**Autonomous security patrol robot**

**Who and why**
- For a security contractor that patrols stations, offices and shopping centres and is short of night staff.
- The robot patrols alone, maps its surroundings, sends pictures to the control room, and lets visitors call for help.

**Patrol**
- Speed of at least 0.8 m/s. Starts on a 1:12 ramp and crosses 5 mm tactile strips.
- 6 hours on a charge at an average load of 170 W. Two patrols a day, every day, for five years; batteries and tyres may be replaced.

**Seeing and talking**
- A complete 3D picture all round at least every 1.5 s.
- Camera pictures over 0.9 m counters, on all sides.
- Two-way speech, a call point, and short texts to front and rear.

**Size and mass**
- At most 600 mm wide, 700 mm long and 1,450 mm high. Turns on the spot within an 800 mm circle.
- At most 75 kg.

**Safety**
- Can be stopped from either side, between 0.8 and 1.1 m above the floor, without relying on software. Stop devices are of the 22 mm panel size to IEC 60947-5-1 and bear a 250 N palm blow.
- At rest within 0.5 m from full speed on a level floor.

**Must fit**
- The contractor's docks: two sprung contacts on the centreline, 119 and 141 mm above the floor, giving 29.2 V and 8 A.

**Surroundings and service**
- Drifting rain at entrances, and wet floors.
- A guard can switch it off, charge it by hand and push a dead robot aside, all without tools.
- A technician changes cameras, lamps and drive parts on site with hand tools.

**Volume and cost**
- 60 a year.
- Build cost under €16,000 each; all tooling for the outer covers together under €40,000.

## Design

**What the brief asks of the machine**

I plan on 68 kg, which weighs 667 N. Starting up a 1:12 ramp at 0.5 m/s² takes 55 N for the slope, 13 N for rolling at 2% and 34 N for acceleration: 102 N, or 5.1 N m on each of two 200 mm wheels. The other governing cases are the ramp's foot and crest, an emergency stop, and a palm on a stop button.

**1. Turning in 800 mm: the driven axle goes in the middle**

Driven wheels at the front with castors behind would be simpler. With the axle 236 mm ahead of the middle, though, the tail would swing at about 560 mm and need a 1.1 m circle. I put two driven wheels on the middle line and four 75 mm castors in the corners. The base then turns within about 690 mm.

**2. Keeping the driven wheels on a ramp**

A fixed middle axle fails at the ramp's foot. The castors touch 212 mm ahead and 260 mm behind, so the floor drops 212 × 260 / 472 / 12 = 9.7 mm below their line and the wheels hang. Each wheel therefore gets its own swing arm, with just under 10 mm of free travel up and about 14.5 mm down to rubber stops.

- The pivot lies 216 mm ahead of the axle and 68 mm above the floor, so thrust changes the wheel load by only 68/216 = 0.3 of itself.
- A 2.5 mm wire coil spring gives 54 N as fitted, or 54 × 281/216 = 70 N at the wheel. With the drive's own weight I expect 125 N.
- A spring-steel leaf joins both arms and resists lean with about 5 N per mm of difference between the wheels. It is waisted to 16 mm, because it lies above the pivots and must also bend on edge.

**3. Drive and brake**

Each wheel has a 100 W brushless motor, a 30:1 planetary gearhead and a spring-applied brake. It is rated at 5 N m and peaks at 15: the climb alone takes (55 + 13) × 0.1 / 2 = 3.4 N m, and the 5.1 of a start last 2 s. At 95 rpm it runs at 0.99 m/s. Motor, gearhead, brake and encoder are 131 mm long together, so two fit on one line with 14 mm between them.

The gearhead shaft should not carry the wheel. A C45 axle does, in two 6004 bearings 29 mm apart. Half the robot's weight on one wheel loads the outer bearing with 334 × 53/29 = 610 N, which is light for it.

The brake gives 0.25 × 30 / 0.1 = 75 N at each wheel, more than the tyre can hold on many floors. At a friction of 0.5 the wheel load falls to 108 N, so the two wheels slow the robot at 108/68 = 1.6 m/s².

**4. A steel tray below, a light frame above**

A load-bearing shell would save posts, but its panels must come off for service and would have to take the stop-button blow. I use an inner frame.

- The tray is 4.76 mm S235, bent so that its middle bridges the drives. If the castors carry everything and all trail outward, the moment is 334 × 175 = 58,450 N mm. At the section with the two 22 mm cable holes that gives 49 MPa.
- Twelve slotted aluminium posts and three 3 mm aluminium decks carry the rest in tiers.
- The 15 kg battery stands on the tray, low and over the axle.

**5. A 3D picture from three cheap scanners**

Three fixed 2D scanners see only three slices. Swinging them to and fro every 1.5 s means about 29,000 reversals a day. A head that turns without end has neither fault, and 2D scanners serve the cost aim. They are tilted 5, 25 and 45 degrees, 120 degrees apart.

- A 15 W gear motor drives the head through a 4:1 toothed belt at up to 60 rpm. Bringing about 0.03 kg m² to speed in 1 s takes 0.2 N m; 0.5 N m is rated, and the rest is for friction.
- The hollow spindle runs in two 40 × 52 × 7 bearings, with a slip ring at its foot. Five years at 12 hours a day make 79 million turns; the ring is rated for 100 million.
- Motor, cameras and lamps are screwed to the top deck from below, so they change with the head in place.

**6. Covers that 60 a year can pay for**

Injection moulds for panels this large would each take much of the €40,000. I form the covers from ABS sheet, and the head's cap from ASA. Because the body is round, seventeen formed covers need only nine shapes. Head shells and small fittings are printed in PA12 and need no tooling. Covers take no structural load.

**7. Stopping without software**

A stop button in each flank sits on a steel bracket across two posts. Both buttons lie in series in two channels. Each channel opens a motor supply relay and a brake relay and disables the wheel driver. Cameras and radio stay on.

**8. Dock, guard and rain**

Two brass studs in an acetal block meet the dock's contacts. An ideal diode keeps the battery from making them live. Behind a snap-in rear hatch are the key switch, a hand-charging socket and a knob that lifts both brakes by cable while it is pulled.

A sloping roof with an upstand and a drip edge lies under the head. Rubber strips close the panels' upright and middle seams, and foam seals lamps and stop buttons.

**Cables**

- Motor leads have slack at the arms and pass above the leaf.
- Supply, bus and brake leads climb separate lower posts, tied at intervals; grommets line the deck holes.
- Head wiring passes through the spindle.

**Making**

- Tray, cheeks, belly pan, decks, brackets: laser-cut and bent.
- Battery strap: bent from flat strip.
- Swing plates: laser-cut 19 mm aluminium, reamed in a jig. Pivot forks: sawn channel.
- Drive arms: milled from block, all seats bored in one set-up.
- Axles, hubs, pins, spindle, head housing: turned. Treads: polyurethane moulded onto the hubs.
- Posts: sawn and tapped.
- Large covers, head cap and display windows: formed and routed. Head shells, frames, lugs, ducts: laser-sintered PA12. Light strips: printed resin.
- Bought: gear motors, castors, bearings, belt, slip ring, scanners, cameras, computer, battery, fan, switches.

**Assembly**

1. Fit lower posts, forks, upper spring seats and wheel driver to the tray.
2. Build both drives on their swing plates, join them with the leaf, and pin them into the forks.
3. Add cheeks, belly pan, castors, charging block, cradle and strap.
4. Set on the equipped lower deck, slide the battery in from the rear, then add the middle and top decks.
5. Fit roof, rotor, scanners, head shells and cap.
6. Fit bowl, upper panels, lower panels, base covers, wheel covers and hatch lid.

For service, the lower panels come off first and then the upper ones, which opens the way to the head drive, cameras and lamps. Removing the battery means taking off rear covers, so it is a workshop job.

**Check against the brief**

The model that follows doesn't yet have the service stand, the side supports or the hatch latch asked for below; all three hold up its release.

- Size: met; 532 wide, or up to 600 with the side supports, about 607 long, 1,280 mm high. Turning circle: met, about 690 mm.
- Mass: open until weighed; 63 to 73 kg by estimate, which leaves 2 kg for the side supports.
- Speed: met, 0.99 m/s.
- 1:12 ramp: open until the side supports are shown to clear the crest. The drive manages it on dry floors, narrowly: a start needs a friction of 51 / (125 + 0.3 × 51) = 0.36, and about 0.4 at the foot, where the wheels droop. It takes 5.1 N m at 68 kg, and with the side supports up to 5.7 N m at 75 kg, above the 5 N m rating but within the 15 N m peak. At the crest, which asks 9.7 mm, the arms just touch their rubber stops. Wet floors are to be tested; if they grip less, stronger springs are needed.
- 5 mm strips: to be tested. The raised wheel should carry about 172 N and the other about 100 N, which needs a friction near 0.5 for full pull on a ramp. From rest against a square edge the front castors ask 2 × 104 × 0.58 = 120 N more, a friction near 0.6 on a ramp, so larger castors or more wheel load have to be worked out.
- Stop within 0.5 m: to be tested. Braking takes 0.99²/(2 × 1.6) = 0.31 m at a friction of 0.5, or 0.34 m at 75 kg, plus the brake's delay. A wet floor lengthens it: under a friction of about 0.3 it misses even without that delay, so the speed must be cut there.
- 6 hours: met with a new 50 Ah pack, 25.6 × 50 / 170 = 7.5 h. Worn to 80% it gives 25.6 × 50 × 0.8 / 170 = 6.0 h, with nothing over for cold, so it must be replaced sooner; when has to be worked out. A 40 Ah pack would give 25.6 × 40 / 170 = 6.0 h only when new, with no reserve for ageing. The larger one costs about 3 kg and, on the same base, 210 / 4 = 53 mm of height, which leaves 78 mm under the lower deck for its plug and leads.
- Two patrols a day: to be tested. A patrol draws 170 × 6 / 25.6 = 40 Ah, so two charges of 40/8 = 5 h and 12 h of patrol make 22 h, before the charge tapers.
- Five years: slip ring met; belt, bearings, brakes and gear motors to be tested, over 12 × 365 × 5 = 21,900 h.
- 3D picture: met for time, 1 s a turn; its density is to be tested. Camera height: met, 1,070 mm on four sides.
- Speech, call point, texts: met; two microphones, two speakers, a call button, two displays.
- Stop devices: height, hole and the bracket's strength met; 962 mm, 22.5 mm, about 160 MPa in the bracket under 250 N, where S235 yields at 235. The switch's own strength has to be confirmed. Held for long, that force would tip the robot, even with side supports, which hold 200 / 0.962 = 208 N there; how long a blow may last has to be worked out, then tested on the standing robot.
- Dock: met, contacts at 119 and 141 mm.
- Rain: to be tested. The roof under the head is screwed, not sealed, and the rear grille is open; where water drains inside has to be worked out.
- Guard's tasks without tools: met for switching off and charging. Pushing is to be tested, as one hand must hold the brake knob. The hatch has no lock; a sensor only reports it open, so anyone can lift the brakes, even on a ramp. It needs a latch that the guard's key opens.
- On-site service: met for cameras, lamps and head drive; not yet met, and still to be tested, for the wheel drives, which need the robot raised and the base covers, belly pan and front castors off. No one may work under it until a stand holds the tray fast against falling and tipping; how the robot gets onto it on site has to be worked out.
- Cost: not costed; the build and the cover tools have to be priced against €16,000 and €40,000. Formed covers, printed fittings and 2D scanners serve it.

Stability stays open. With separately sprung wheels the body leans under a sideways push, and I estimate that about 100 N at 1 m height tips it over. A determined person can do that. The base therefore needs fixed side supports, as far out as the 600 mm width allows and over 15 mm clear of the floor, for the crest's 9.7 mm and a 5 mm strip; at 300 mm from the middle they hold at most 667 × 0.3 = 200 N at 1 m. A harder push still tips the robot; the contractor must be told so and asked whether that will do. The supports' clearance on ramps and the loss through lean have to be worked out, and the blow on the stop button tested with them.

design.py (build123d, millimetres) builds the pieces and their assembly, and ends with product, the parts list, where each made piece names the folder of its shop programs. Its other words: bodies: what moves as one, the first standing still; joins: how the copies of a body hold; joints: a tree, each at 0 in the pose drawn; stops: copies that meet at the end of a range; couples: gears, screws, belts and cables; rolls: how it runs on the floor; springs: their two ends; cables: drawn only; order: each copy with the way it comes from, and how far; show: about six seconds of the product at work; along: threaded on before the wire is fixed; yearly: how many are made in a year; spec: the ratings, loads, sizes and flows of such a product; drives: what moves each axis; unit: two parts of one bought reducer or screw; harnesses: wires and cables with their ends, holds and runs, cut to length. Part 1 of 5:

FILE: design.py
"""Security patrol robot: a sprung two-wheel base, an egg-shaped body and a turning head with three laser scanners.
The front is -y and the robot's left side +x. Covers are built where they stand at the front, and turned about z into place."""

import math
from functools import cache

from build123d import *


# ---- Body skin
WALL, SEAM, BOND, FIT = 3, 1, 0.1, 0.5  # formed wall, gap between two covers, glue line on the tool side and on the free side
EGG = [(112, 280), (137, 299), (162, 324), (181, 355), (204, 420), (223, 517), (230, 660), (225, 807), (208, 927), (184, 1040), (167, 1098), (157, 1128)]  # radius, height
WAIST_Z, BOWL_Z, MID_Z, TOP_Z = 295, 517, 807, 1098  # level seams
WAIST, WAIST_R, DRAFT = 274, 12, 1.5  # the waist's flanks lean in toward front and rear
BOWL_SPLIT = 93  # upright seams of the bowl, from the middle
JOG_W, JOG_H, JOG_R = 12, 4.5, 2  # the side panels' top corners reach over the front and rear panels
CAMERA_Z, CAMERA_OUT, PORT_D, BOSS_D, BOSS_HOLE = 1070, 182, 28, 36, 33
LAMP_Z, LAMP_OUT, LAMP_D, LAMP_RING_D = 1018, 192, 40, 46
CALL_Z, CALL_D, BUTTON_HOLE = 960, 38, 22.5  # IEC 60947-5-1 panel hole, 22.3 +0.4
MIC_TURN, MIC_Z, MIC_D, MIC_HOLE = 31, 1071, 39, 22
PERF_D, PERF_PITCH, FRONT_PERF, SIDE_PERF = 3.2, 7, (41, 988), (22, 839)
STOP_Z, STOP_D, SCOOP_FLOOR, SCOOP_R = 962, 30, 180, 24
WINDOW_FOOT, WINDOW_HEAD, WINDOW_TOP, WINDOW_GAP = 264, 254, 886, 0.75
LAP, LAP_T = 7, 2  # how far a frame or flange lies behind what it carries
SEAL_LAP, SEAL_T, SEAL_BEAD, SEAL_UNDER = 4, 1, 1.3, 1  # seam seals: each wing and its thickness, the bead that the seam squeezes, its depth under the skin
FOAM_T, FOAM_SQUEEZE, STOP_SEAT_D, LAMP_SEAT_D, LAMP_FLANGE, MEMBRANE = 6, 1.6, 46, 56, 43, (86, 38, 0.3)  # gaskets behind the stop buttons and lamps; the patch behind a flank's perforations
LOW_SCREW_Z, MID_SCREW_Z, TOP_SCREW_Z = 531, 795, 1083
SIDE_SCREW_TURN, END_SCREW_TURN, TOP_SCREW_TURN = 39, 40, 37
GRILLE_Z, GRILLE_PITCH, GRILLE_SLOT, GRILLE_LENGTHS = 707, 19, 6.35, (80, 108, 120, 120, 108, 80)
HATCH_Z, HATCH_W, HATCH_H, HATCH_RIM = 585, 118, 82, 5
GROOVE_Z, GROOVE_FLOOR, GROOVE_SWEEP, GROOVE_R = 478, 202, 246, 21
CHIN_FLOOR, CHIN_Z, CHIN_R = 204, 455, 300
GROOVE_BLEND, WAIST_BLEND, BASE_BLEND = 6, 3, 5
STRIP_W, STRIP_H = 162, 24
SLOT_X, SLOT_Z, SLOT_W, SLOT_H = 104, 487, 36, 14
DOT_Z, DOT_XS, DOT_W, DOT_H = 508, (31, 90, 131), 3.175, 6
CORNER_TOP, SONAR_X, SONAR_Z, SONAR_D = 336, 112, 317, 18

# ---- Base skin: sections fan out from a line across the robot, SPOKE_Z above the floor
BASE_WALL, BASE_HALF, SPOKE_Z, SKIRT_Z = 4, 222, 10, 52
# rows: angle from upright, reach, depth of the middle channel, radius of the shoulder
NOSE = [(-8, 275, 20, 12), (0, 275, 22, 12), (8, 276, 24, 13), (16, 279, 26, 18), (24, 283, 27, 26), (32, 290, 28, 33), (40, 300, 29, 39), (48, 314, 31, 43), (56, 324, 31, 45), (64, 319, 29, 46), (72, 306, 27, 45), (80, 295, 26, 44), (88, 289, 25, 44)]
TAIL = [(-8, 276, 0, 12), (0, 275, 0, 12), (8, 274, 0, 12), (16, 273, 0, 12), (24, 274, 0, 12), (32, 281, 0, 12), (40, 294, 0, 12), (48, 314, 0, 12), (56, 330, 10, 12), (64, 328, 24, 12), (72, 314, 25, 12), (80, 303, 24, 12), (88, 298, 24, 12)]
# side (-1 front, 1 rear): rows, narrowing at 300 from the axle, the channel's half width at floor and mouth, the skirt's rising edge as (y, z)
BASE = {-1: (NOSE, 10, 42, 84, [(228, SKIRT_Z), (252, 72), (310, 72)]), 1: (TAIL, 50, 62, 100, [(140, SKIRT_Z), (240, 68), (310, 102)])}
ARCH_Z, ARCH_R, ARCH_X = 135, 147, 228
HUBCAP_R, HUBCAP_FACE_R, HUBCAP_DEEP, HUBCAP_FOOT = 142, 128, 38, 62
HUBCAP_SCREW_R, HUBCAP_SCREW_TURNS, HUBCAP_PORT, HUBCAP_BOSS = 132, (-62, 0, 62), 8, 8
BLOCK_W, BLOCK_Z, BLOCK_Y, BLOCK_RIM, BLOCK_RIM_Y = 64, (96, 156), (245, 315), 4.5, 281

# ---- Head skin
CONE, CONE_Z = [(168, 1092), (140, 1164), (100, 1238)], (1101, 1228)  # radius, height; foot and top
HEIGHT, CAP_R = 1280, 102
PODS = {"front": (-15, 5), "left": (105, 45), "right": (225, 25)}  # turn from straight ahead, tilt above level
POD_OUT, POD_Z = 130, 1169  # the middle of a scanner's foot
COLLAR_END, COLLAR_D, COLLAR_DRAFT, COLLAR_BLEND = 41, 88, 12, 6
SCANNER_W, SCANNER_FOOT, SCANNER_L, SCANNER_D = 50, 34, 70, 48
CONE_SCREW_TURN, CONE_SCREW_Z, CAP_SCREW_Z, CAP_POCKET = 48, 1125, 1236, 8

# ---- Stock: thickness and inside bend radius
THIN, SHEET, PLATE = 1.9, 3.04, 4.76
BEND = {THIN: 2, SHEET: 4, PLATE: 5}

# ---- Chassis
CASTOR_H, CASTOR_D, CASTOR_W, CASTOR_TRAIL, CASTOR_HOLES = 100, 75, 25, 24, (30.75, 25.75)
CASTORS = [(146, -236), (-146, -236), (132, 236), (-132, 236)]  # in the base's corners: the leading pair touches 212 from the axle
TRAY_HALF, TRAY_ENDS, RISER_Y, BRIDGE_Z = 180, (-250, 262), 135, 157
EAR_Y, FRONT_EAR, REAR_EAR = 273, (104, 188), (92, 171)  # the tray's ears over the castors: their reach, and their x from and to
FOOT_TOP, BRIDGE_TOP = CASTOR_H + PLATE, BRIDGE_Z + PLATE
PAN_Z, PAN_SCREW, PAN_NOTCH = 43, (130, 158), (80, 50)  # the notch passes the swing plates
PAN_EDGE, EDGE_BREAK = PAN_SCREW[1] + 10, 0.3  # the flanges' ends; cut edges that a hand meets under the skirt are broken
CHEEK_X, CHEEK_R, WELL_R, WELL_Z = 221, 140, 112, 115  # outer face, arch, opening round the wheel
CHEEK_Z, CHEEK_SCREWS = (112, 150), [(168, 123), (168, 139)]
SHIM, SHIM_W, SHIM_L = 0.76, 14, 18  # none, one or two under a screw take up what the bends leave
ARCH_LUG_R, ARCH_LUG_MID, ARCH_LUG_EAR, ARCH_LUG_INSIDE = 124, 56, 22, 139.5  # screws; degrees from the top to a lug's middle and on to its ears
ARCH_LUG_TURNS = [s * ARCH_LUG_MID + k * ARCH_LUG_EAR for s in (-1, 1) for k in (-1, 1)]
LEAD_X, LEAD_Z, LEAD_HOLE = 38, 131, 22  # the motor leads' way through the front riser
BRAKE_WAY = (114, 56)  # the way of the brakes' leads and release cables through the bridge
BLOCK_SCREW, CONTACT_Z, CONTACT_D, CONTACT_L, CONTACT_THREAD, CONTACT_SLOT = (20, 254), (119, 141), 12, 14, 12, (14, 5)
STUD_D, STUD_PROUD, CROSS_PIN, CROSS_PIN_Y, SPRING_WASHER_T = 10, 2, (4, 30), 290, 0.5
DRIVER, DRIVER_Y, DRIVER_SCREW = (150, 60, 36), -216, (45, 25)
BATTERY, PAD, STRAP_SCREW, CRADLE_SCREW, BATTERY_SOCKET_Y = (170, 250, 263), (146, 76.2, 3), (102, 25), 50, 85
GATE_W, GATE_Z, GATE_SCREW = 104, (114, 190), (41, 138)  # the bar behind the battery
BATTERY_Z = BRIDGE_TOP + THIN + PAD[2]
BATTERY_TOP = BATTERY_Z + BATTERY[2]

# ---- Wheel drives: u runs outward along the axle from the arm's inner face
WHEEL_D, RIM_D, WHEEL_U, WEB = 200, 186, (57, 89), 22
RIM_GROOVES, RIM_GROOVE_D, RIM_HOLES, RIM_HOLE = [(5, 9), (23, 27)], 182, 12, (6, 5)  # they key the tread along and round the rim
AXLE_Z = WHEEL_D / 2
ARM_X, ARM_W, ARM_HALF, ARM_TAIL, ARM_SEAT = 162, 48.2, 32, 88, -14
SPIGOT_D, SPIGOT_U = 56, 65  # carries the outer bearing into the wheel's dish
FOOT_Y, FOOT_L, FOOT_SCREW, FOOT_DOWEL, DOWEL_D = -73, 48, (14, 15), 17, 6  # where an arm stands on its swing plate
DIAMOND_D, DIAMOND_W, DIAMOND_LAND = 5.95, 5, 1.5  # a diamond pin's head over its lands and across them, and a land: it takes up 0.09 of hole pitch each way
DIAMOND_SHANK, DIAMOND_TIGHT = 4, 0.02  # p6 in H7, pressed in to the head's shoulder
LOCATING_HOLES = (DOWEL_D, DIAMOND_SHANK)
PIVOT_X, PIVOT_Y, PIVOT_Z, PIVOT_D, BUSH_D = 45, -216, 68, 12, 14  # far ahead and low, so thrust shifts a wheel's load by only 0.3 of itself
DROOP, BUMP, BUFFER_H, BUMP_STOP_H = 3.85, 2.57, 10, 15
SWING_T, TONGUE_W, TONGUE_END, TONGUE_R, PLATE_HEEL = 19.05, 60.9, 12, 25, 40  # each wheel swings on a plate of its own
LEAF_W, LEAF_T = 46, 2.66  # the roll spring across both arms: 5 N a mm of difference between the wheels
LEAF_WAIST, LEAF_BLEND = 16, 40  # its width between the arms, and the radius on which it widens to its ends
SWING_LOW, SWING_TOP = PIVOT_Z - SWING_T / 2, PIVOT_Z + SWING_T / 2
FORK_W, FORK_H, FORK_T, FORK_L, FORK_SCREW = 76.2, 44.45, 6.35, 40, (20, 12)  # stock channel
GEAR_W, GEAR_PILOT, GEAR_PCD, GEAR_SHAFT = 60, 50, 70, 12  # 60 mm gearhead flange
GEAR_L, MOTOR_L, BRAKE_L, ENCODER_L = 48, 50, 21, 12
BRAKE_D, LEVER_ROOT, LEVER_EYE, LEVER_BACK, LEVER_SWING = 56, 24, 57, 16, 10
AXLE_D, BEARING_D, BEARING_W, BEARING_U, BEARING_SPAN = 20, 42, 12, 14, 29  # bearing 6004
SHOULDER_U, WEB_U, AXLE_U = BEARING_U + BEARING_SPAN + BEARING_W, WHEEL_U[1] - WEB, (5, WHEEL_U[1] - 0.5)
CLIP_D, CLIP_W = 44.5, 1.85  # DIN 472 groove for a 42 bore
SEAL_BORE, SEAL_D, SEAL_W = 25, 35, 7  # DIN 3760
KEY_W, KEY_L, KEY_DEEP, KEY_U = 6, 16, 3.5, WEB_U + 10  # DIN 6885 A
SPRING_Y, SPRING_D, SPRING_WIRE, SPRING_COILS, SPRING_FREE, SEAT_T, SEAT_H = 65, 32, 2.5, 6, 86, 3, 12  # 125 N on each drive wheel, and next to no preload left at the droop stop
SPRING_L = BRIDGE_Z - AXLE_Z - ARM_SEAT - 2 * SEAT_T

# ---- Body frame
POST, POST_SLOT, POST_LIP = 20, 6, 2
DECK_Z, DECK_R = (508, 772, 1094), (206, 208, 156)  # undersides and radii
DECK_TOP = [z + SHEET for z in DECK_Z]
POSTS = [(110, 85), (140, 70), (85, 85)]  # under each deck
POST_FOOT = [BRIDGE_TOP, *DECK_TOP[:2]]
TAB_W, LUG_W, LUG_R, LUG_PILOT, LUG_HOLE, LUG_SCREW = 16, 18, 197, 3.4, 7, (4.2, 12)  # the wide holes let a cover be set 1.4 each way
PEG_D, PEG_DEEP = 4, 2  # jig-drilled inside the covers, for the pegs of what is bonded there
BOWL_PEG_Z, LOWER_PEG_Z, UPPER_PEG_Z, TONGUE_PEG_Z, BAR_PEG = (491, 502), (781, 794), (815, 831), (1080, 1088), (70, 301)
BOWL_LUGS, LOWER_LUGS, UPPER_LUGS = (60, -60, 240, 120, 75, 105, 255, 285), (25, -25, 205, 155), (41, -41, 60, 120, 221, 139, 240, 300)  # turns
TONGUE_TURN = 43
WAY_D, WAYS = 36, ([(0, -135), (0, 85), (135, 0), (-135, 0), (-36, 118)], [(120, 108), (-120, -108)])  # cable holes in the two lower decks
FLOOR_SENSOR, FLOOR_SENSOR_TURN, FLOOR_SENSOR_TILT, FLOOR_OPTIC = (36, 16, 12), 25, 35, (243, 491)  # it sees the floor from 0.1 m beyond the base
MOUNT_SCREWS, LIGHT_BAR, LIGHT_BAR_Y = [(0, -212), (0, -230)], (156, 10, 40), 177
SERVICE_Y, SERVICE_W, SERVICE_SCREW, FAN, FAN_Z, FAN_HOLES = 180, 140, (45, 164), 120, 703, 52.5
FAN_T, DUCT_WALL, DUCT_R, DUCT_Z, HOOD_HALF, AIR_WAY, AIR_WAY_Y = 25, 2, 66, 705, 68, (120, 44), 101
POWER_BOARD, POWER_AT, IO_BOARD, IO_AT, BOARD_T, STANDOFF = (200, 164), (0, -30), (84, 124), (143, 0), 1.6, 10
POWER_HOLES, IO_HOLES = [(x, y) for x in (-94, 0, 94) for y in (-59, 59)], [(x, y) for x in (-37, 37) for y in (-57, 0, 57)]
IMU_AT, COMPUTER, COMPUTER_SCREW, ROUTER, ROUTER_X = (-70, 80), (170, 130, 55), (60, 50), (70, 100, 28), -143
DUMP, DUMP_AT, DUMP_HOLES = (29, 50, 15), (75, 115), [(10.7, 19.85), (-10.7, -19.85)]  # 50 W aluminium-clad resistor
DISPLAY, DISPLAY_Y, DISPLAY_Z, DISPLAY_SCREW, DISPLAY_FOOT = (240, 64, 3), 152, 845, (90, 20), (60, 137)  # the bracket's face is at DISPLAY_Y
DISPLAY_R, CARRIER_T, DISPLAY_SOCKET = 207, 2.5, (50, 188)  # the display is bent to run close behind its window
SENSOR_Y, SENSOR_SCREW, SENSOR_FOOT = 128, 13, (12, 113)
STOP_Y, STOP_W, STOP_SCREW, STOP_TRAVEL, CALL_TRAVEL = 164, 56, 16, 5, 2
HATCH_BACK, RELEASE_X, SOCKET_X, SOCKET_D = 207, -36, 38, 20  # M20 x 1 panel socket
RELEASE_L, RELEASE_TRAVEL, BOWDEN_D = 28, 6, 4  # the brake release behind the panel, its pull, its cables
TAMPER_Z, TAMPER_Y, TAMPER_GAP = 610, 197, 5  # the face of the sensor that reports an open hatch, and the way on to the lid's magnet

# ---- Head drive
ROTOR_Z, ROTOR_R, FLANGE_D, FLANGE_T, FLANGE_PCD, PILOT_D = 1109, 138, 62, 8, 52, 32
ROTOR_TOP = ROTOR_Z + SHEET
SPINDLE_D, SPINDLE_BORE, SPINDLE_END, SPINDLE_Z = 40, 25, 35, 1015
RING_D, RING_W, RING_SPAN = 52, 7, 35  # bearing 6808
RING_Z = (DECK_Z[2] - RING_W, DECK_Z[2] - RING_W - RING_SPAN)
HOUSING_D, HOUSING_FLANGE, HOUSING_PCD, HOUSING_PILOT, HOUSING_Z = 62, 88, 75, 58, 1046
RING_CLIP_D, RING_CLIP_W, RING_CLIP_BORE = 55, 2.15, 47  # DIN 472 groove for a 52 bore; its spiral ring has no lugs, and clears the pulley's hub by 2
BELT_PITCH, BELT_W, TEETH, CENTRES, PULLEY_Z = 3, 9, (20, 80), 69, 1026  # HTD 3M, 300 long
HANGER_Z, HANGER_HALF, HANGER_Y, HANGER_SCREWS = 1013, 48, (-40, 95), [(x, y) for x in (66, -66) for y in (-28, 55)]
HEAD_MOTOR_D, HEAD_MOTOR_L, HEAD_MOTOR_PCD = 36, 100, 28
MOTOR_PLATE, MOTOR_PLATE_SCREW, TENSION = (76, 40), (29, 11), 4  # the plate slides so far each way: enough to lift the belt off
SLIP_D, SLIP_PCD, SLIP_L, SLIP_STUB = 22, 35, 26, 7.8
INDEX_R, INDEX_Z, SWITCH_W, SWITCH_HOLES, SWITCH_UP = 55, 1102.5, 66, 28, 40
ROOF_T, ROOF_R, ROOF_Z, ROOF_SCREW_R, ROOF_SEAT = 1.5, (33, 158, 168), (1105, 1102), 144, 1103.5  # bore, step and drip edge; its fall between the first two
COUPLING_T, UPSTAND, GASKET = 5, 5, (60, 47.5, 5)
SCANNER_HOLES, SCANNER_FEET = 20, [(15, -78), (-15, -78)]


# ---------------------------------------------------------------- Shared features
UP = (Align.CENTER, Align.CENTER, Align.MIN)
DOWN = (Align.CENTER, Align.CENTER, Align.MAX)
CUT, KEEP = Mode.SUBTRACT, Mode.INTERSECT
FAR = 400  # reaches past any cover
SIDES, QUARTERS = (1, -1), (0, 90, 180, 270)
CLEAR = {3: 3.4, 4: 4.5, 5: 5.5, 6: 6.6, 8: 9}  # ISO 273 clearance holes
PITCH = {3: 0.5, 4: 0.7, 5: 0.8, 6: 1, 8: 1.25}
CLINCH = {4: 5.4, 5: 6.4}  # holes for self-clinching nuts
SINK = 2.24  # ISO 10642 head over thread diameter


def sin(a):
    return math.sin(math.radians(a))


def cos(a):
    return math.cos(math.radians(a))


def tan(a):
    return math.tan(math.radians(a))


def corners(x, y, at=(0, 0)):
    return [(at[0] + i * x, at[1] + j * y) for i in SIDES for j in SIDES]


def beside(edge, gap, normal, steps=10):
    """The curve that runs `gap` to the left of a flat curve."""
    along = [k / steps for k in range(steps + 1)]
    points = [edge @ t + Vector(normal).cross(edge % t) * gap for t in along]
    ways = [(edge % 0) * (points[1] - points[0]).length * steps, (edge % 1) * (points[-1] - points[-2]).length * steps]
    return Edge.make_spline(points, ways, parameters=along, scale=False)


@cache
def meridian(head=False):
    """The outline of body or head in the YZ plane, going up."""
    points = [Vector(0, r, z) for r, z in (CONE if head else EGG)]
    return Edge.make_three_point_arc(*points) if head else Edge.make_spline(points)


@cache
def skin_at(z, head=False):
    """The skin's radius at a height, and how many degrees it leans in there."""
    low, high = 0, 1
    for _ in range(30):
        t = (low + high) / 2
        low, high = (t, high) if (meridian(head) @ t).Z < z else (low, t)
    way = meridian(head) % t
    return (meridian(head) @ t).Y, math.degrees(math.atan2(-way.Y, way.Z))


def spot(turn, z, under=0, head=False):
    """A place on or under the skin, with z pointing out of it."""
    r, lean = skin_at(z, head)
    return Rot(0, 0, turn) * Pos(0, -r, z) * Rot(90 - lean, 0, 0) * Pos(0, 0, -under)


def facing(out, z, x=0):
    """A place at the front, with z pointing straight ahead."""
    return Pos(x, -out, z) * Rot(90, 0, 0)


def ahead(x, z):
    """The place on the front of the skin that is seen at x and z."""
    return facing(math.sqrt(skin_at(z)[0] ** 2 - x**2), z, x)


@cache
def egg(inset=0, head=False):
    line = beside(meridian(head), inset, (1, 0, 0), 4 if head else 18)
    low, high = line @ 0, line @ 1
    with BuildPart() as body:
        with BuildSketch(Plane.YZ):
            with BuildLine():
                add(Plane.YZ.to_local_coords(line))
                Polyline((high.Y, high.Z), (0, high.Z), (0, low.Z), (low.Y, low.Z))
            make_face()
        revolve(axis=Axis.Z)
    return body.part


def sector(low, high, half=45):
    """The room of one cover between its seams."""
    apex = SEAM / 2 / sin(half)
    with BuildPart() as room:
        with BuildSketch(Plane.XY.offset(low)):
            Polygon((0, -apex), (-FAR * sin(half), -apex - FAR * cos(half)), (0, -FAR), (FAR * sin(half), -apex - FAR * cos(half)), align=None)
        extrude(amount=high - low)
    return room.part


def prism(outline, start=0):
    """An outline on the XZ plane, drawn out toward the front."""
    with BuildPart() as body:
        with BuildSketch(Plane.XZ.offset(start)):
            add(outline)
        extrude(amount=FAR)
    return body.part


def turned(profile):
    """A piece revolved about z from (radius, z) points."""
    with BuildPart() as body:
        with BuildSketch(Plane.XZ):
            Polygon(*profile, align=None)
        revolve(axis=Axis.Z)
    return body.part


@cache
def countersink(d):
    rim, bore = SINK * d / 2, CLEAR[d] / 2
    return turned([(0, -d), (bore, -d), (bore, bore - rim), (rim + 1, 1), (0, 1)])


def block(x, y, z):
    with BuildPart() as body:
        with Locations((min(x), min(y), min(z))):
            Box(abs(x[1] - x[0]), abs(y[1] - y[0]), abs(z[1] - z[0]), align=Align.MIN)
    return body.part


def rim_of(part):
    """The edges where a recess meets the largest face of a body."""
    return [e for w in part.faces().sort_by(SortBy.AREA)[-1].inner_wires() for e in w.edges()]


def creases(part, low, high):
    """A body's sharp edges whose middles lie between two corners."""
    def sharp(edge):
        normals = [f.normal_at(edge @ 0.5) for f in part.faces() if any(edge.is_same(e) for e in f.edges())]
        return normals[0].get_angle(normals[-1]) > 3

    return [e for e in part.edges() if all(a < c < b for a, c, b in zip(low, e @ 0.5, high)) and sharp(e)]


def ring(outer, bore, low, high):
    return turned([(bore / 2, low), (outer / 2, low), (outer / 2, high), (bore / 2, high)])


def polar(r, count, start=0):
    return [(r * cos(start + 360 * k / count), r * sin(start + 360 * k / count)) for k in range(count)]


def bent(path, t):
    """The section of a bent strip: `path` is one face, and the metal lies to its left."""
    path = [Vector(p) for p in path]
    ways = [(b - a).normalized() for a, b in zip(path, path[1:])]
    pairs = list(zip([ways[0], *ways], [*ways, ways[-1]]))
    other = [p + Vector(0, 0, 1).cross(a + b) * (t / (1 + a.dot(b))) for p, (a, b) in zip(path, pairs)]
    with BuildSketch() as section:
        Polygon(*path, *other[::-1], align=None)
        for p, q, (a, b) in list(zip(path, other, pairs))[1:-1]:
            outside, inside = (p, q) if a.cross(b).Z > 0 else (q, p)
            fillet(section.vertices().sort_by_distance(outside)[0], BEND[t] + t)
            fillet(section.vertices().sort_by_distance(inside)[0], BEND[t])
    return section.sketch


def strip(path, t, width, plane=Plane.YZ):
    with BuildPart() as part:
        with BuildSketch(plane.offset(-width / 2)):
            add(bent(path, t))
        extrude(amount=width)
    return part.part


def holes(points, d, start, depth, plane=Plane.XY):
    """Drilled holes, to be subtracted."""
    with BuildPart() as drills:
        with BuildSketch(plane.offset(start)):
            with Locations(*points):
                Circle(d / 2)
        extrude(amount=depth)
    return drills.part


def spun(points, turns):
    return [(x * cos(a) - y * sin(a), x * sin(a) + y * cos(a)) for a in turns for x, y in points]


def pair(x, y=0):
    return [(x, y), (-x, y)]


@cache
def blind_hole(d, depth):
    """Drilled from z = 0 down to the tip of a 118 degree point."""
    return turned([(0, -depth), (d / 2, d / 2 * tan(31) - depth), (d / 2, 1), (0, 1)])


def mouths(part, *bores):
    """The round edges of bores, each given as (diameter, centre)."""
    return [e for e in part.edges().filter_by(GeomType.CIRCLE) for d, at in bores if abs(2 * e.radius - d) < 0.01 and (e.arc_center - at).length < 0.01]


# ---------------------------------------------------------------- Body covers
def stub(d, length, draft, r, inset):
    """A drafted boss with a rounded edge; its face lies on z = 0."""
    tip = d / 2 - inset * tan(45 - draft / 2)
    with BuildPart() as form:
        with Locations((0, 0, -inset)):
            Cone(tip + length * tan(draft), tip, length, align=DOWN)
        fillet(form.edges().group_by(Axis.Z)[-1], r - inset)
    return form.part


@cache
def upper_form(inset, scoop=False):
    """The body, on the flanks with the scoop that shelters the stop button."""
    with BuildPart() as form:
        add(egg(inset))
        if scoop:
            with Locations(Pos(0, -SCOOP_FLOOR - SCOOP_R, STOP_Z) * Rot(0, 90, -90)):
                Cylinder(SCOOP_R + inset, FAR, mode=CUT)
            fillet(rim_of(form.part), WALL + 1 - inset)
    return form.part


def perforations(x, z):
    """Two patches of nineteen holes."""
    return [(s * x + (k - (4 - abs(row)) / 2) * PERF_PITCH, z + row * PERF_PITCH * sin(60)) for s in SIDES for row in range(-2, 3) for k in range(5 - abs(row))]


def window_outline(gap=0):
    low = MID_Z - 12
    foot = WINDOW_HEAD + (WINDOW_FOOT - WINDOW_HEAD) * (WINDOW_TOP - low) / (WINDOW_TOP - MID_Z)
    with BuildSketch() as outline:
        Polygon((gap - foot / 2, low), (foot / 2 - gap, low), (WINDOW_HEAD / 2 - gap, WINDOW_TOP - gap), (gap - WINDOW_HEAD / 2, WINDOW_TOP - gap), align=None)
        fillet(outline.vertices(), 7 - gap)
    return outline.sketch


def hatch_outline(gap=0):
    with BuildSketch() as outline:
        with Locations((0, HATCH_Z)):
            Rectangle(HATCH_W, HATCH_H)
        with Locations((0, HATCH_Z - HATCH_H / 2)):
            Rectangle(34, 18)  # round the finger notch
        fillet(outline.vertices(), 4)
        if gap:
            offset(amount=-gap)
    return outline.sketch


def upper_openings(face):
    with BuildSketch() as openings:
        with Locations((0, CAMERA_Z)):
            Circle(BOSS_HOLE / 2)
        with Locations((0, LAMP_Z)):
            Circle(LAMP_RING_D / 2 + 2 * BOND)
        if face == "side":
            with Locations((0, STOP_Z)):
                Circle(STOP_D / 2 + 1)
        else:
            add(window_outline())
    return openings.sketch


def rear_openings():
    with BuildSketch() as openings:
        add(hatch_outline())
        for k, length in enumerate(GRILLE_LENGTHS):
            with Locations((0, GRILLE_Z + (k - 2.5) * GRILLE_PITCH)):
                SlotOverall(length, GRILLE_SLOT)
        with Locations((0, GRILLE_Z - 62)):
            SlotOverall(10, GRILLE_SLOT)
    return openings.sketch


PERFORATED = {"front": perforations(*FRONT_PERF), "side": perforations(*SIDE_PERF), "rear": []}
UPPER_SCREWS = [(s * TOP_SCREW_TURN, TOP_SCREW_Z) for s in SIDES]
SIDE_SCREWS = [(s * SIDE_SCREW_TURN, z) for z in (LOW_SCREW_Z, MID_SCREW_Z) for s in SIDES]
END_SCREWS = [(s * END_SCREW_TURN, LOW_SCREW_Z) for s in SIDES]
FRONT_HOLES = [(0, CALL_Z, BUTTON_HOLE), (MIC_TURN, MIC_Z, MIC_HOLE), (-MIC_TURN, MIC_Z, MIC_HOLE)]


def peg_places(turns, heights):
    """Places inside the body's skin, with z pointing level toward its axis."""
    inside = [(r - WALL / cos(lean), z) for z in heights for r, lean in [skin_at(z)]]
    return [Rot(0, 0, a) * Pos(0, -r, z) * Rot(-90, 0, 0) for a in turns for r, z in inside]


def bar_peg_places(turn):
    """The same inside the waist, in front (0) or on the flank (90)."""
    along, z = BAR_PEG
    out = WAIST / 2 - WALL + (2 - along * tan(DRAFT) if turn else 0)
    return [Rot(0, 0, turn) * Pos(s * along, -out, z) * Rot(-90, 0, 0) for s in SIDES]


def pegs(places, play=0):
    """Blind holes, or with play the pegs that enter them."""
    return [blind_hole(PEG_D - play, PEG_DEEP - play).moved(at) for at in places]


END_UPPER_PEGS = peg_places(UPPER_LUGS[:2], UPPER_PEG_Z) + peg_places((TONGUE_TURN, -TONGUE_TURN), TONGUE_PEG_Z)
UPPER_PEGS = {"front": END_UPPER_PEGS, "rear": END_UPPER_PEGS, "side": peg_places([a - 90 for a in UPPER_LUGS[2:4]], UPPER_PEG_Z)}
LOWER_PEGS = peg_places(LOWER_LUGS[:2], LOWER_PEG_Z)
BOWL_END_PEGS, BOWL_SIDE_PEGS = peg_places(BOWL_LUGS[:2], BOWL_PEG_Z) + bar_peg_places(0), peg_places(BOWL_LUGS[4:6], BOWL_PEG_Z) + bar_peg_places(90)
JOGS = {"front": -1, "rear": -1, "side": 1}


def seam_outline(jog=0):
    """What is trimmed off beyond a panel's upright seam, seen square to it; its top corner has a tab (1) or a notch (-1)."""
    edge, step, low, high = -SEAM / 2, TOP_Z - JOG_H + jog * SEAM / 2, BOWL_Z - 20, TOP_Z + 20
    turns = [(edge + jog * JOG_W, step), (edge, step)] if jog else []
    with BuildSketch() as outline:
        Polygon((edge, low), (60, low), (60, high), (edge + jog * JOG_W, high), *turns, align=None)
        for at, way in zip(turns, (-jog, jog)):
            fillet(outline.vertices().sort_by_distance((*at, 0))[0], JOG_R + way * SEAM / 2)
    return outline.sketch


def quarter(outside, inside, low, high, jog=0):
    """A panel between its four seams."""
    waste = prism(seam_outline(jog), 100).moved(Rot(0, 0, 45))
    with BuildPart() as panel:
        add(outside)
        add(sector(low, high, 52), mode=KEEP)
        add(inside, mode=CUT)
        add([waste, waste.mirror(Plane.YZ)], mode=CUT)
    return panel.part


def upper_panel(face):
    with BuildPart() as panel:
        add(quarter(upper_form(0, face == "side"), upper_form(WALL, face == "side"), MID_Z + SEAM / 2, TOP_Z, JOGS[face]))
        add(pegs(UPPER_PEGS[face]), mode=CUT)
        with BuildSketch(Plane.XZ.offset(100)):
            add(upper_openings(face))
        extrude(amount=140, mode=CUT)
        if PERFORATED[face]:
            with Locations(*[ahead(x, z) for x, z in PERFORATED[face]]):
                Cylinder(PERF_D / 2, 14, mode=CUT)
        if face == "side":
            with Locations(*[spot(*at) for at in UPPER_SCREWS]):
                add(countersink(4), mode=CUT)
        if face == "front":
            for turn, z, d in FRONT_HOLES:
                with Locations(spot(turn, z)):
                    Cylinder(d / 2, 4 * WALL, mode=CUT)
    return panel.part


def lower_panel(screws, peg_holes=(), openings=None):
    with BuildPart() as panel:
        add(quarter(egg(), egg(WALL), BOWL_Z + SEAM / 2, MID_Z - SEAM / 2))
        if peg_holes:
            add(pegs(peg_holes), mode=CUT)
        if openings:
            add(prism(openings), mode=CUT)
        with Locations(*[spot(*at) for at in screws]):
            add(countersink(4), mode=CUT)
    return panel.part


def make_front_upper_panel():
    return upper_panel("front")


def make_rear_upper_panel():
    return upper_panel("rear")


def make_side_upper_panel():
    return upper_panel("side")


def make_front_lower_panel():
    return lower_panel(END_SCREWS, LOWER_PEGS)


def make_rear_lower_panel():
    return lower_panel(END_SCREWS, LOWER_PEGS, rear_openings())


def make_side_lower_panel():
    return lower_panel(SIDE_SCREWS)


def make_display_window():
    with BuildPart() as window:
        add(egg())
        add(prism(window_outline(WINDOW_GAP)), mode=KEEP)
        split(bisect_by=Plane.XY.offset(MID_Z + SEAM / 2))
        add(egg(WALL), mode=CUT)
    return window.part


def make_window_frame():
    """Bonded behind the panel, level with its lower edge; the window is bonded onto it."""
    low, lugs = MID_Z + SEAM / 2, MID_Z + 32
    half = [(WINDOW_FOOT / 2 + 1.5, low), (WINDOW_FOOT / 2 + 1.5, lugs), (WINDOW_FOOT / 2 + LAP - 2, lugs), (WINDOW_HEAD / 2 + LAP, WINDOW_TOP + LAP)]
    with BuildSketch() as outline:
        Polygon(*half, *[(-x, z) for x, z in half[::-1]], align=None)
        with Locations((0, (low + WINDOW_TOP) / 2)):
            RectangleRounded(WINDOW_HEAD - LAP, WINDOW_TOP - low - 2 * LAP, 3, mode=CUT)
    with BuildPart() as frame:
        add(prism(outline.sketch, 100))
        add(egg(WALL + BOND), mode=KEEP)
        add(egg(2 * WALL), mode=CUT)
    return frame.part


def waist(inset, low, high):
    half = WAIST / 2 - inset
    middle, end = half + 2, half + 2 - half * tan(DRAFT)
    with BuildPart() as column:
        with BuildSketch(Plane.XY.offset(low)) as plan:
            Polygon((middle, 0), (end, half), (-end, half), (-middle, 0), (-end, -half), (end, -half), align=None)
            fillet([v for v in plan.vertices() if abs(v.Y) > 1], WAIST_R - inset)
        extrude(amount=high - low)
    return column.part


@cache
def bowl_form(inset, groove=False):
    """The foot of the egg on its square waist; front and rear carry the light groove and the shallow chin under it."""
    with BuildPart() as form:
        add(egg(inset))
        if groove:
            with Locations(Pos(0, GROOVE_SWEEP - GROOVE_FLOOR, GROOVE_Z) * Rot(0, 0, 90)):
                Torus(GROOVE_SWEEP + GROOVE_R, GROOVE_R + inset, mode=CUT)
            with BuildSketch(Plane.YZ):
                with Locations((-CHIN_FLOOR - CHIN_R, CHIN_Z)):
                    Circle(CHIN_R + inset)
                with Locations((0, GROOVE_Z)):
                    Rectangle(4 * FAR, FAR, align=(Align.CENTER, Align.MIN), mode=CUT)
            extrude(amount=FAR / 2, both=True, mode=CUT)
            fillet(creases(form.part, (-FAR, -FAR, CHIN_Z - 35), (FAR, 0, DOT_Z)), GROOVE_BLEND - inset)
        add(waist(inset, WAIST_Z - 40, 440))
        fillet(creases(form.part, (-FAR, -FAR, WAIST_Z - 10), (FAR, FAR, 400)), WAIST_BLEND + inset)
    return form.part


def corner_outline(side, gap=0):
    with BuildSketch() as outline:
        with Locations((side * (BOWL_SPLIT + 40), CORNER_TOP - 40)):
            RectangleRounded(80 - 2 * gap, 80 - 2 * gap, 20 - gap)
    return outline.sketch


def strip_outline(gap=0):
    with BuildSketch() as outline:
        with Locations((0, GROOVE_Z)):
            RectangleRounded(STRIP_W - 2 * gap, STRIP_H - 2 * gap, 4 - gap)
    return outline.sketch


def bowl_openings():
    with BuildSketch() as openings:
        add(strip_outline())
        with Locations(*[(s * SLOT_X, SLOT_Z) for s in SIDES]):
            RectangleRounded(SLOT_W, SLOT_H, 3.5)
    return openings.sketch


def bowl_slots():
    with BuildSketch() as slots:
        with Locations(*[(s * x, DOT_Z) for s in SIDES for x in DOT_XS]):
            SlotOverall(DOT_H, DOT_W, rotation=90)
    return slots.sketch


def make_bowl_end():
    with BuildPart() as bowl:
        add(bowl_form(0, True))
        add(block((-FAR, FAR), (-FAR, -BOWL_SPLIT - SEAM / 2), (WAIST_Z + SEAM / 2, BOWL_Z - SEAM / 2)), mode=KEEP)
        add(bowl_form(WALL, True), mode=CUT)
        with BuildSketch(Plane.XZ):
            add([bowl_openings(), bowl_slots(), corner_outline(1), corner_outline(-1)])
        extrude(amount=FAR, mode=CUT)
        add(pegs(BOWL_END_PEGS), mode=CUT)
    return bowl.part


def make_bowl_side():
    half = BOWL_SPLIT - SEAM / 2
    with BuildPart() as bowl:
        add(bowl_form(0))
        add(block((0, FAR), (-half, half), (WAIST_Z + SEAM / 2, BOWL_Z - SEAM / 2)), mode=KEEP)
        add(bowl_form(WALL), mode=CUT)
        add(pegs(BOWL_SIDE_PEGS), mode=CUT)
    return bowl.part


def sonar_corner(side):
    with BuildPart() as corner:
        add(waist(0, WAIST_Z + SEAM / 2, CORNER_TOP))
        add(prism(corner_outline(side, BOND)), mode=KEEP)
        add(waist(WALL + BOND, WAIST_Z + SEAM / 2, CORNER_TOP + 10))  # lip, bonded behind the bowl
        add(block((side * (BOWL_SPLIT - 8), side * FAR), (-FAR, -BOWL_SPLIT - SEAM / 2), (0, FAR)), mode=KEEP)
        add(waist(2 * WALL, 0, FAR), mode=CUT)
        with Locations(facing(WAIST / 2, SONAR_Z, side * SONAR_X)):
            Cylinder(SONAR_D / 2 + BOND, 20, mode=CUT)
    return corner.part


def make_left_sonar_corner():
    return sonar_corner(1)


def make_right_sonar_corner():
    return sonar_corner(-1)


# ---------------------------------------------------------------- Base covers
def base_section(side, k, inset):
    """One section of the base: a flank that curves in toward the end, the shoulder, the hump and the channel."""
    rows, narrowing, floor, mouth, _ = BASE[side]
    (angle, reach, depth, r), before, after = rows[k], rows[max(k - 1, 0)], rows[min(k + 1, len(rows) - 1)]
    steep = (after[1] - before[1]) / math.radians(after[0] - before[0]) / reach
    bow, root = narrowing * (sin(angle) / 300) ** 2, 20 + inset
    wide, knee = BASE_HALF - inset * math.hypot(1, 2 * bow * reach), reach - r - 2 * inset * bow * reach
    reach, r = reach - inset * math.hypot(1, steep), r - inset * tan(45 - math.degrees(math.atan(2 * bow * reach)) / 2)
    aside = inset * math.tan(math.atan2(2 * depth, mouth - floor) / 2)  # keeps the wall even up the channel's sides
    foot, top, corner = Vector(wide - bow * root**2, root), Vector(wide - bow * knee**2, knee), Vector(wide - bow * knee * (knee + 2 * r), reach)
    hump, middle = corner - (r, 0), (floor + mouth) / 2 + aside * 4 / 3
    half = [
        Edge.make_bezier(foot, (wide - bow * root * knee, (root + knee) / 2), top),
        Edge.make_bezier(top, top + (corner - top) * 0.55, hump + (corner - hump) * 0.55, hump),
        Edge.make_line(hump, (mouth, reach)),
        Edge.make_bezier((mouth, reach), (middle, reach), (middle, reach - depth), (floor, reach - depth)),
    ]
    low, high = half[0] @ 0, half[-1] @ 1
    other = [e.mirror(Plane.YZ) for e in reversed(half)]
    ring = Wire([*half, Edge.make_line(high, (-high.X, high.Y)), *other, Edge.make_line((-low.X, low.Y), low)])
    return Face(ring).moved(Pos(0, 0, SPOKE_Z) * Rot(90 - side * angle, 0, 0))


@cache
def base_loft(side, inset):
    with BuildPart() as form:
        loft([base_section(side, k, inset) for k in range(len(BASE[side][0]))])
    return form.part


@cache
def base_form(side, inset):
    """Half of the base with the waist's collar, the two wheel arches and, at the rear, the rim round the charging block."""
    with BuildPart() as arches:
        with Locations(Pos(0, 0, ARCH_Z) * Rot(0, 90, 0)):
            Cylinder(ARCH_R - inset, 2 * FAR)
        with BuildSketch():  # their drafted ends are trimmed off
            Polygon((ARCH_X + 11, 0), (ARCH_X + 2, 150), (-ARCH_X - 2, 150), (-ARCH_X - 11, 0), (-ARCH_X - 2, -150), (ARCH_X + 2, -150), align=None)
        extrude(amount=FAR, both=True, mode=KEEP)
    with BuildPart() as form:
        add(base_loft(side, inset))
        add(arches.part)
        add(waist(inset, ARCH_Z, WAIST_Z + 20))
        split(bisect_by=Plane((0, 0, WAIST_Z + 10), z_dir=(0, side * sin(3), cos(3))), keep=Keep.BOTTOM)
        near, far = sorted((side * 5, side * (WAIST / 2 + 2)))
        fillet(creases(form.part, (-WAIST / 2 - 4, near, 200), (WAIST / 2 + 4, far, WAIST_Z - 5)), BASE_BLEND + inset)
        if side > 0:
            add(block_rim(inset))
    return form.part


def block_opening(margin=0):
    with BuildSketch() as outline:
        with Locations((0, BLOCK_Z[1] + 1.5 + margin)):
            RectangleRounded(BLOCK_W + 3 + 2 * margin, 120 + 2 * margin, 4 + margin, align=(Align.CENTER, Align.MAX))
    return outline.sketch


def block_rim(inset, draft=6):
    with BuildPart() as rim:
        with BuildSketch(Plane.XZ.offset(inset - BLOCK_RIM_Y)):
            add(block_opening(BLOCK_RIM - inset * tan(45 - draft / 2)))
        extrude(amount=25, taper=-draft)
        if not inset:
            fillet(rim.edges().group_by(Axis.Y)[-1], BASE_WALL - 0.5)
    return rim.part


HUBCAP_SCREWS = [(HUBCAP_SCREW_R * sin(a), ARCH_Z + HUBCAP_SCREW_R * cos(a)) for a in HUBCAP_SCREW_TURNS]


def skirt_outline(side):
    """What is trimmed off under the end of the base, on the YZ plane."""
    (y0, z0), (y1, z1), end = BASE[side][4]
    with BuildSketch() as outline:
        Polygon(*[(side * y, z) for y, z in [(2 * y0 - y1, 2 * z0 - z1), (2 * y0 - y1, 0), (end[0], 0), end, (y1, z1)]][::side], align=None)
        fillet(outline.vertices().sort_by_distance((side * y1, z1, 0))[0], 10)
    return outline.sketch

def base_cover(side):
    with BuildPart() as cover:
        add(base_form(side, 0))
        add(block((-ARCH_X, ARCH_X), (side * SEAM / 2, side * FAR), (SKIRT_Z, WAIST_Z - SEAM / 2)), mode=KEEP)
        add(base_form(side, BASE_WALL), mode=CUT)
        with BuildSketch(Plane.YZ):
            add(skirt_outline(side))
        extrude(amount=FAR, both=True, mode=CUT)
        if side > 0:
            with BuildSketch(Plane.XZ):
                add(block_opening())
            extrude(amount=-FAR, mode=CUT)
    return cover.part


def make_front_base_cover():
    return base_cover(-1)


def make_rear_base_cover():
    return base_cover(1)


@cache
def hubcap_form(inset):
    """The wheel cover's dish; z points away from the base, y up."""
    slope = (HUBCAP_R - HUBCAP_FACE_R) / HUBCAP_DEEP
    r, deep = HUBCAP_R - inset * math.hypot(1, slope), HUBCAP_DEEP - inset
    with BuildPart() as form:
        with Locations((0, 0, -10)):
            Cone(r + 10 * slope, r - deep * slope, deep + 10, align=UP, rotation=(0, 0, -90))
        fillet(form.edges().group_by(Axis.Z)[-1], 6 - inset)
    return form.part


def make_wheel_cover():
    with BuildPart() as cover:
        add(hubcap_form(0))
        add(block((-FAR, FAR), (HUBCAP_FOOT - ARCH_Z, FAR), (0, FAR)), mode=KEEP)
        add(hubcap_form(WALL), mode=CUT)
        with Locations(*[(y, z - ARCH_Z) for y, z in HUBCAP_SCREWS]):
            Cylinder(HUBCAP_PORT / 2, HUBCAP_DEEP, align=UP, mode=CUT)  # the screws pass in to their bosses
    return cover.part


# ---------------------------------------------------------------- Head covers
CAP_RISE = HEIGHT - CONE_Z[1]
CAP_SPHERE = (CAP_R**2 + CAP_RISE**2) / (2 * CAP_RISE)
CAP_SCREW = Pos(0, -math.sqrt((CAP_SPHERE - WALL / 2) ** 2 - (CAP_SCREW_Z - HEIGHT + CAP_SPHERE) ** 2), CAP_SCREW_Z)  # the floor of its pocket
CAP_INSERT = 5  # under that floor


def pod(tilt):
    return Pos(0, -POD_OUT, POD_Z) * Rot(90 - tilt, 0, 0)


def collar(tilt, inset):
    return stub(COLLAR_D, 75, COLLAR_DRAFT, 7, inset).moved(pod(tilt) * Pos(0, 0, COLLAR_END))


def dome(inset, low):
    r, centre = CAP_SPHERE - inset, HEIGHT - CAP_SPHERE
    foot = (math.sqrt(r**2 - (low - centre) ** 2), low)
    with BuildPart() as form:
        with BuildSketch(Plane.YZ):
            with BuildLine():
                Polyline(foot, (0, low), (0, centre + r))
                RadiusArc((0, centre + r), foot, r)
            make_face()
        revolve(axis=Axis.Z)
    return form.part


def head_shell(tilt):
    """A third of the black cone, with the collar of one scanner."""
    (low, high), mouth = CONE_Z, 74
    with BuildPart() as room:
        add([egg(WALL, True), collar(tilt, WALL)])
        split(bisect_by=Plane.XY.offset(high - WALL), keep=Keep.BOTTOM)
    with BuildPart() as boss:  # takes the cap's screw
        add(block((-7, 7), (-CAP_R, -mouth), (high - WALL, high + 20)))
        add(dome(WALL, high - 10), mode=KEEP)
    with BuildPart() as shell:
        add([egg(0, True), collar(tilt, 0)])
        fillet(creases(shell.part, (-FAR, -FAR, low), (FAR, 0, high + 5)), COLLAR_BLEND)
        split(bisect_by=Plane.XY.offset(high), keep=Keep.BOTTOM)
        add(ring(2 * mouth + 4, 0, high - 1, high + UPSTAND))  # turns back rain that passes under the cap
        add(sector(low, high + UPSTAND + 1, 60), mode=KEEP)
        add(room.part, mode=CUT)
        with Locations((0, 0, low)):
            Cylinder(mouth, FAR, align=UP, mode=CUT)
        with Locations(pod(tilt) * Pos(0, 0, COLLAR_END)):
            Cylinder(SCANNER_D / 2 + 1, 4 * WALL, mode=CUT)
        add(boss.part)
        with Locations(CAP_SCREW):
            Cylinder(2, CAP_INSERT + 8, align=DOWN, mode=CUT)  # for a heat-set insert M3
            Cylinder(CAP_POCKET / 2, 20, align=UP, mode=CUT)
        with Locations(*[spot(s * CONE_SCREW_TURN, CONE_SCREW_Z, head=True) for s in SIDES]):
            add(countersink(4), mode=CUT)
    return shell.part


def make_front_head_shell():
    return head_shell(PODS["front"][1])


def make_left_head_shell():
    return head_shell(PODS["left"][1])


def make_right_head_shell():
    return head_shell(PODS["right"][1])


def make_head_cap():
    with BuildPart() as cap:
        add(dome(0, CONE_Z[1] + SEAM / 2))
        add(dome(WALL, CONE_Z[1] - 10), mode=CUT)
        with Locations(*[Rot(0, 0, a) * CAP_SCREW for a in (0, 120, 240)]):
            Cylinder(CAP_POCKET / 2, 20, align=UP, mode=CUT)
            Cylinder(CLEAR[3] / 2, 20, mode=CUT)
    return cap.part


# ---------------------------------------------------------------- Fittings of the covers
def make_camera_bezel():
    with BuildPart() as bezel:
        add(stub(BOSS_D, 22, 22, 2, 0).moved(facing(CAMERA_OUT, CAMERA_Z)))
        add(egg(-FIT), mode=CUT)
        add(holes([(0, CAMERA_Z)], BOSS_HOLE - 2 * BOND, CAMERA_OUT - 16, 15.5, Plane.XZ))
        ledge = CAMERA_OUT - 0.5 - WALL - BOND  # the window's seat
        for d, start, depth in ((PORT_D + 0.8, ledge, 10), (PORT_D - 4, 0, FAR), (PORT_D, 0, ledge - 1.2)):
            add(holes([(0, CAMERA_Z)], d, start, depth, Plane.XZ), mode=CUT)
    return bezel.part


def make_camera_window():
    return ring(PORT_D, 0, -WALL, 0)


def make_lamp_ring():
    back = SENSOR_Y + LAMP_FLANGE + FOAM_T - FOAM_SQUEEZE
    with BuildPart() as part:
        add(holes([(0, LAMP_Z)], LAMP_SEAT_D, back, FAR, Plane.XZ))  # flange, bonded behind the panel; its flat back presses the gasket
        add(egg(WALL + BOND), mode=KEEP)
        add(holes([(0, LAMP_Z)], LAMP_RING_D, back, LAMP_OUT + 1 - back, Plane.XZ))
        fillet(part.edges().filter_by(GeomType.CIRCLE).sort_by(Axis.Y)[0], 1.2)
        add(holes([(0, LAMP_Z)], LAMP_D + 2, 0, FAR, Plane.XZ), mode=CUT)
    return part.part


def make_lamp_gasket():
    """Closed-cell foam, stretched over the lamp and squeezed between its flange and the lamp ring."""
    return ring(LAMP_SEAT_D, LAMP_D - FIT, 0, FOAM_T)


def make_stop_seat():
    """Bonded behind the scoop, on a plug through the button's hole; its flat back presses the gasket, and rain runs out of its level bore."""
    back = STOP_Y + FOAM_T - FOAM_SQUEEZE
    with BuildPart() as seat:
        add(ring(STOP_SEAT_D, STOP_D + 2, 0, SCOOP_FLOOR + SCOOP_R - back).moved(facing(back, STOP_Z)))
        with Locations(Pos(0, -SCOOP_FLOOR - SCOOP_R, STOP_Z) * Rot(0, 90, -90)):
            Cylinder(SCOOP_R + WALL + BOND, FAR, mode=CUT)
    return seat.part


def make_stop_gasket():
    """Closed-cell foam, stretched over the switch's collar and squeezed between its bracket and the seat."""
    return ring(STOP_SEAT_D, STOP_D - 2 * FIT, 0, FOAM_T)


def make_microphone_port():
    with BuildPart() as port:
        add(ring(MIC_D, 0, -4, 4).moved(spot(0, MIC_Z)))
        add(egg(-FIT - 1.2), mode=KEEP)
        add(egg(-FIT), mode=CUT)
        add(ring(MIC_HOLE - 2 * BOND, 0, -9, 0.9).moved(spot(0, MIC_Z)))
        add(ring(9.9, 0, -9, -3).moved(spot(0, MIC_Z)), mode=CUT)
        with BuildSketch(Plane(spot(0, MIC_Z, 3))):
            for x, length in ((-5, 10), (0, 15), (5, 10)):
                with Locations((x, 0)):
                    SlotOverall(length, 2.4, rotation=90)
        extrude(amount=8, mode=CUT)
    return port.part


def make_speaker_seat():
    with BuildPart() as seat:
        add(turned([(18.1, -11), (20, -11), (20, 0), (16.5, 0), (16.5, -7), (18.1, -7)]).moved(spot(0, FRONT_PERF[1])))
        add(egg(WALL + BOND), mode=KEEP)
    return seat.part


def make_light_strip():
    with BuildPart() as lens:
        add(block((4 - STRIP_W / 2, STRIP_W / 2 - 4), (-FAR, -150), (GROOVE_Z - STRIP_H / 2 - 3, GROOVE_Z + STRIP_H / 2 + 5)))  # flange, bonded behind the bowl
        add(bowl_form(WALL + BOND, True), mode=KEEP)
        add(prism(strip_outline(FIT), 150))
        add(bowl_form(0, True), mode=KEEP)
        add(bowl_form(WALL + LAP_T, True), mode=CUT)
    return lens.part


def lid_outline(gap):
    with BuildSketch() as outline:
        with Locations((0, HATCH_Z)):
            RectangleRounded(HATCH_W - 2 * gap, HATCH_H - 2 * gap, 3)
    return outline.sketch


def make_hatch_frame():
    foot = HATCH_Z - HATCH_H / 2
    with BuildPart() as rebate:
        add([prism(lid_outline(HATCH_RIM), 200), block((-11, 11), (-FAR, -200), (foot - 4, foot + 10))])  # lid and finger notch
        add(egg(WALL), mode=CUT)
    with BuildPart() as flange:  # bonded behind the panel
        add(prism(lid_outline(-12), 200))
        add(egg(WALL + BOND), mode=KEEP)
    with BuildPart() as frame:
        add(prism(hatch_outline(BOND), 200))
        add(egg(), mode=KEEP)
        add(flange.part)
        with BuildPart(mode=CUT):
            add(egg(2 * WALL))
            add(prism(lid_outline(HATCH_RIM + 1), HATCH_BACK), mode=CUT)  # leaves a throat for the lid's catches
        add([rebate.part, prism(lid_outline(HATCH_RIM + 3))], mode=CUT)
    return frame.part


def make_hatch_lid():
    throat, foot = HATCH_H / 2 - HATCH_RIM - 3, HATCH_Z - HATCH_H / 2
    with BuildPart() as lid:
        add(prism(lid_outline(HATCH_RIM + 0.3), 200))
        add(egg(WALL - BOND), mode=CUT)
        with BuildPart():  # the tab in the notch, by which it is pulled
            add(block((-9.5, 9.5), (-FAR, -200), (foot - 1, foot + HATCH_RIM + 1)))
            add(egg(WALL / 2), mode=CUT)
        with BuildSketch(Plane.YZ.offset(-12)):  # two spring catches: the lower lets go over a 45 degree ramp, and the upper then unhooks
            for s, ramp in zip(SIDES, (0.1, 0.9)):
                hook = [(-240, -0.1), (-HATCH_BACK + 0.1, -0.1), (-HATCH_BACK + ramp, 0.8), (-HATCH_BACK + 1.5, 0.8), (-HATCH_BACK + 4, -0.8), (-HATCH_BACK + 4, -1.8), (-240, -1.8)]
                Polygon(*[(y, HATCH_Z + s * (throat + z)) for y, z in hook][::-s], align=None)
        extrude(amount=24)
        add(holes([(-SOCKET_X, TAMPER_Z)], 10, TAMPER_Y + TAMPER_GAP, 40, Plane.XZ))  # carries the magnet
        add(holes([(-SOCKET_X, TAMPER_Z)], 6 + 2 * BOND, TAMPER_Y + TAMPER_GAP, 3, Plane.XZ), mode=CUT)
        add(egg(), mode=KEEP)
    return lid.part


def lug(face, way, pad, peg_z):
    """Bonded inside a cover between the heights `pad`, where two pegs place it; it bears on a deck at the height `face`."""
    with BuildPart() as foot:
        add(block((-LUG_W / 2, LUG_W / 2), (-FAR, 7 - LUG_R), (face, face + way * 14)))
        add(block((-LUG_W / 2, LUG_W / 2), (-FAR, -LUG_R - 10), (face, pad[1])))
        add(egg(WALL + 1.5), mode=KEEP)
    with BuildPart() as part:
        add(block((-LUG_W / 2 - 1, LUG_W / 2 + 1), (-FAR, -LUG_R - 9), (pad[0], pad[1] + way)))
        add(egg(WALL + BOND), mode=KEEP)
        add([foot.part, *pegs(peg_places([0], peg_z), 2 * BOND)])
        add(holes([(0, -LUG_R)], LUG_PILOT, face, way * 14), mode=CUT)
    return part.part


def make_bowl_lug():
    return lug(DECK_Z[0], -1, (DECK_Z[0] - 1, DECK_Z[0] - 22), BOWL_PEG_Z)


def make_lower_lug():
    return lug(DECK_TOP[1], 1, (DECK_TOP[1] + 1, DECK_TOP[1] + 24), LOWER_PEG_Z)


def make_upper_lug():
    return lug(DECK_TOP[1], 1, (MID_Z + 2, MID_Z + 30), UPPER_PEG_Z)
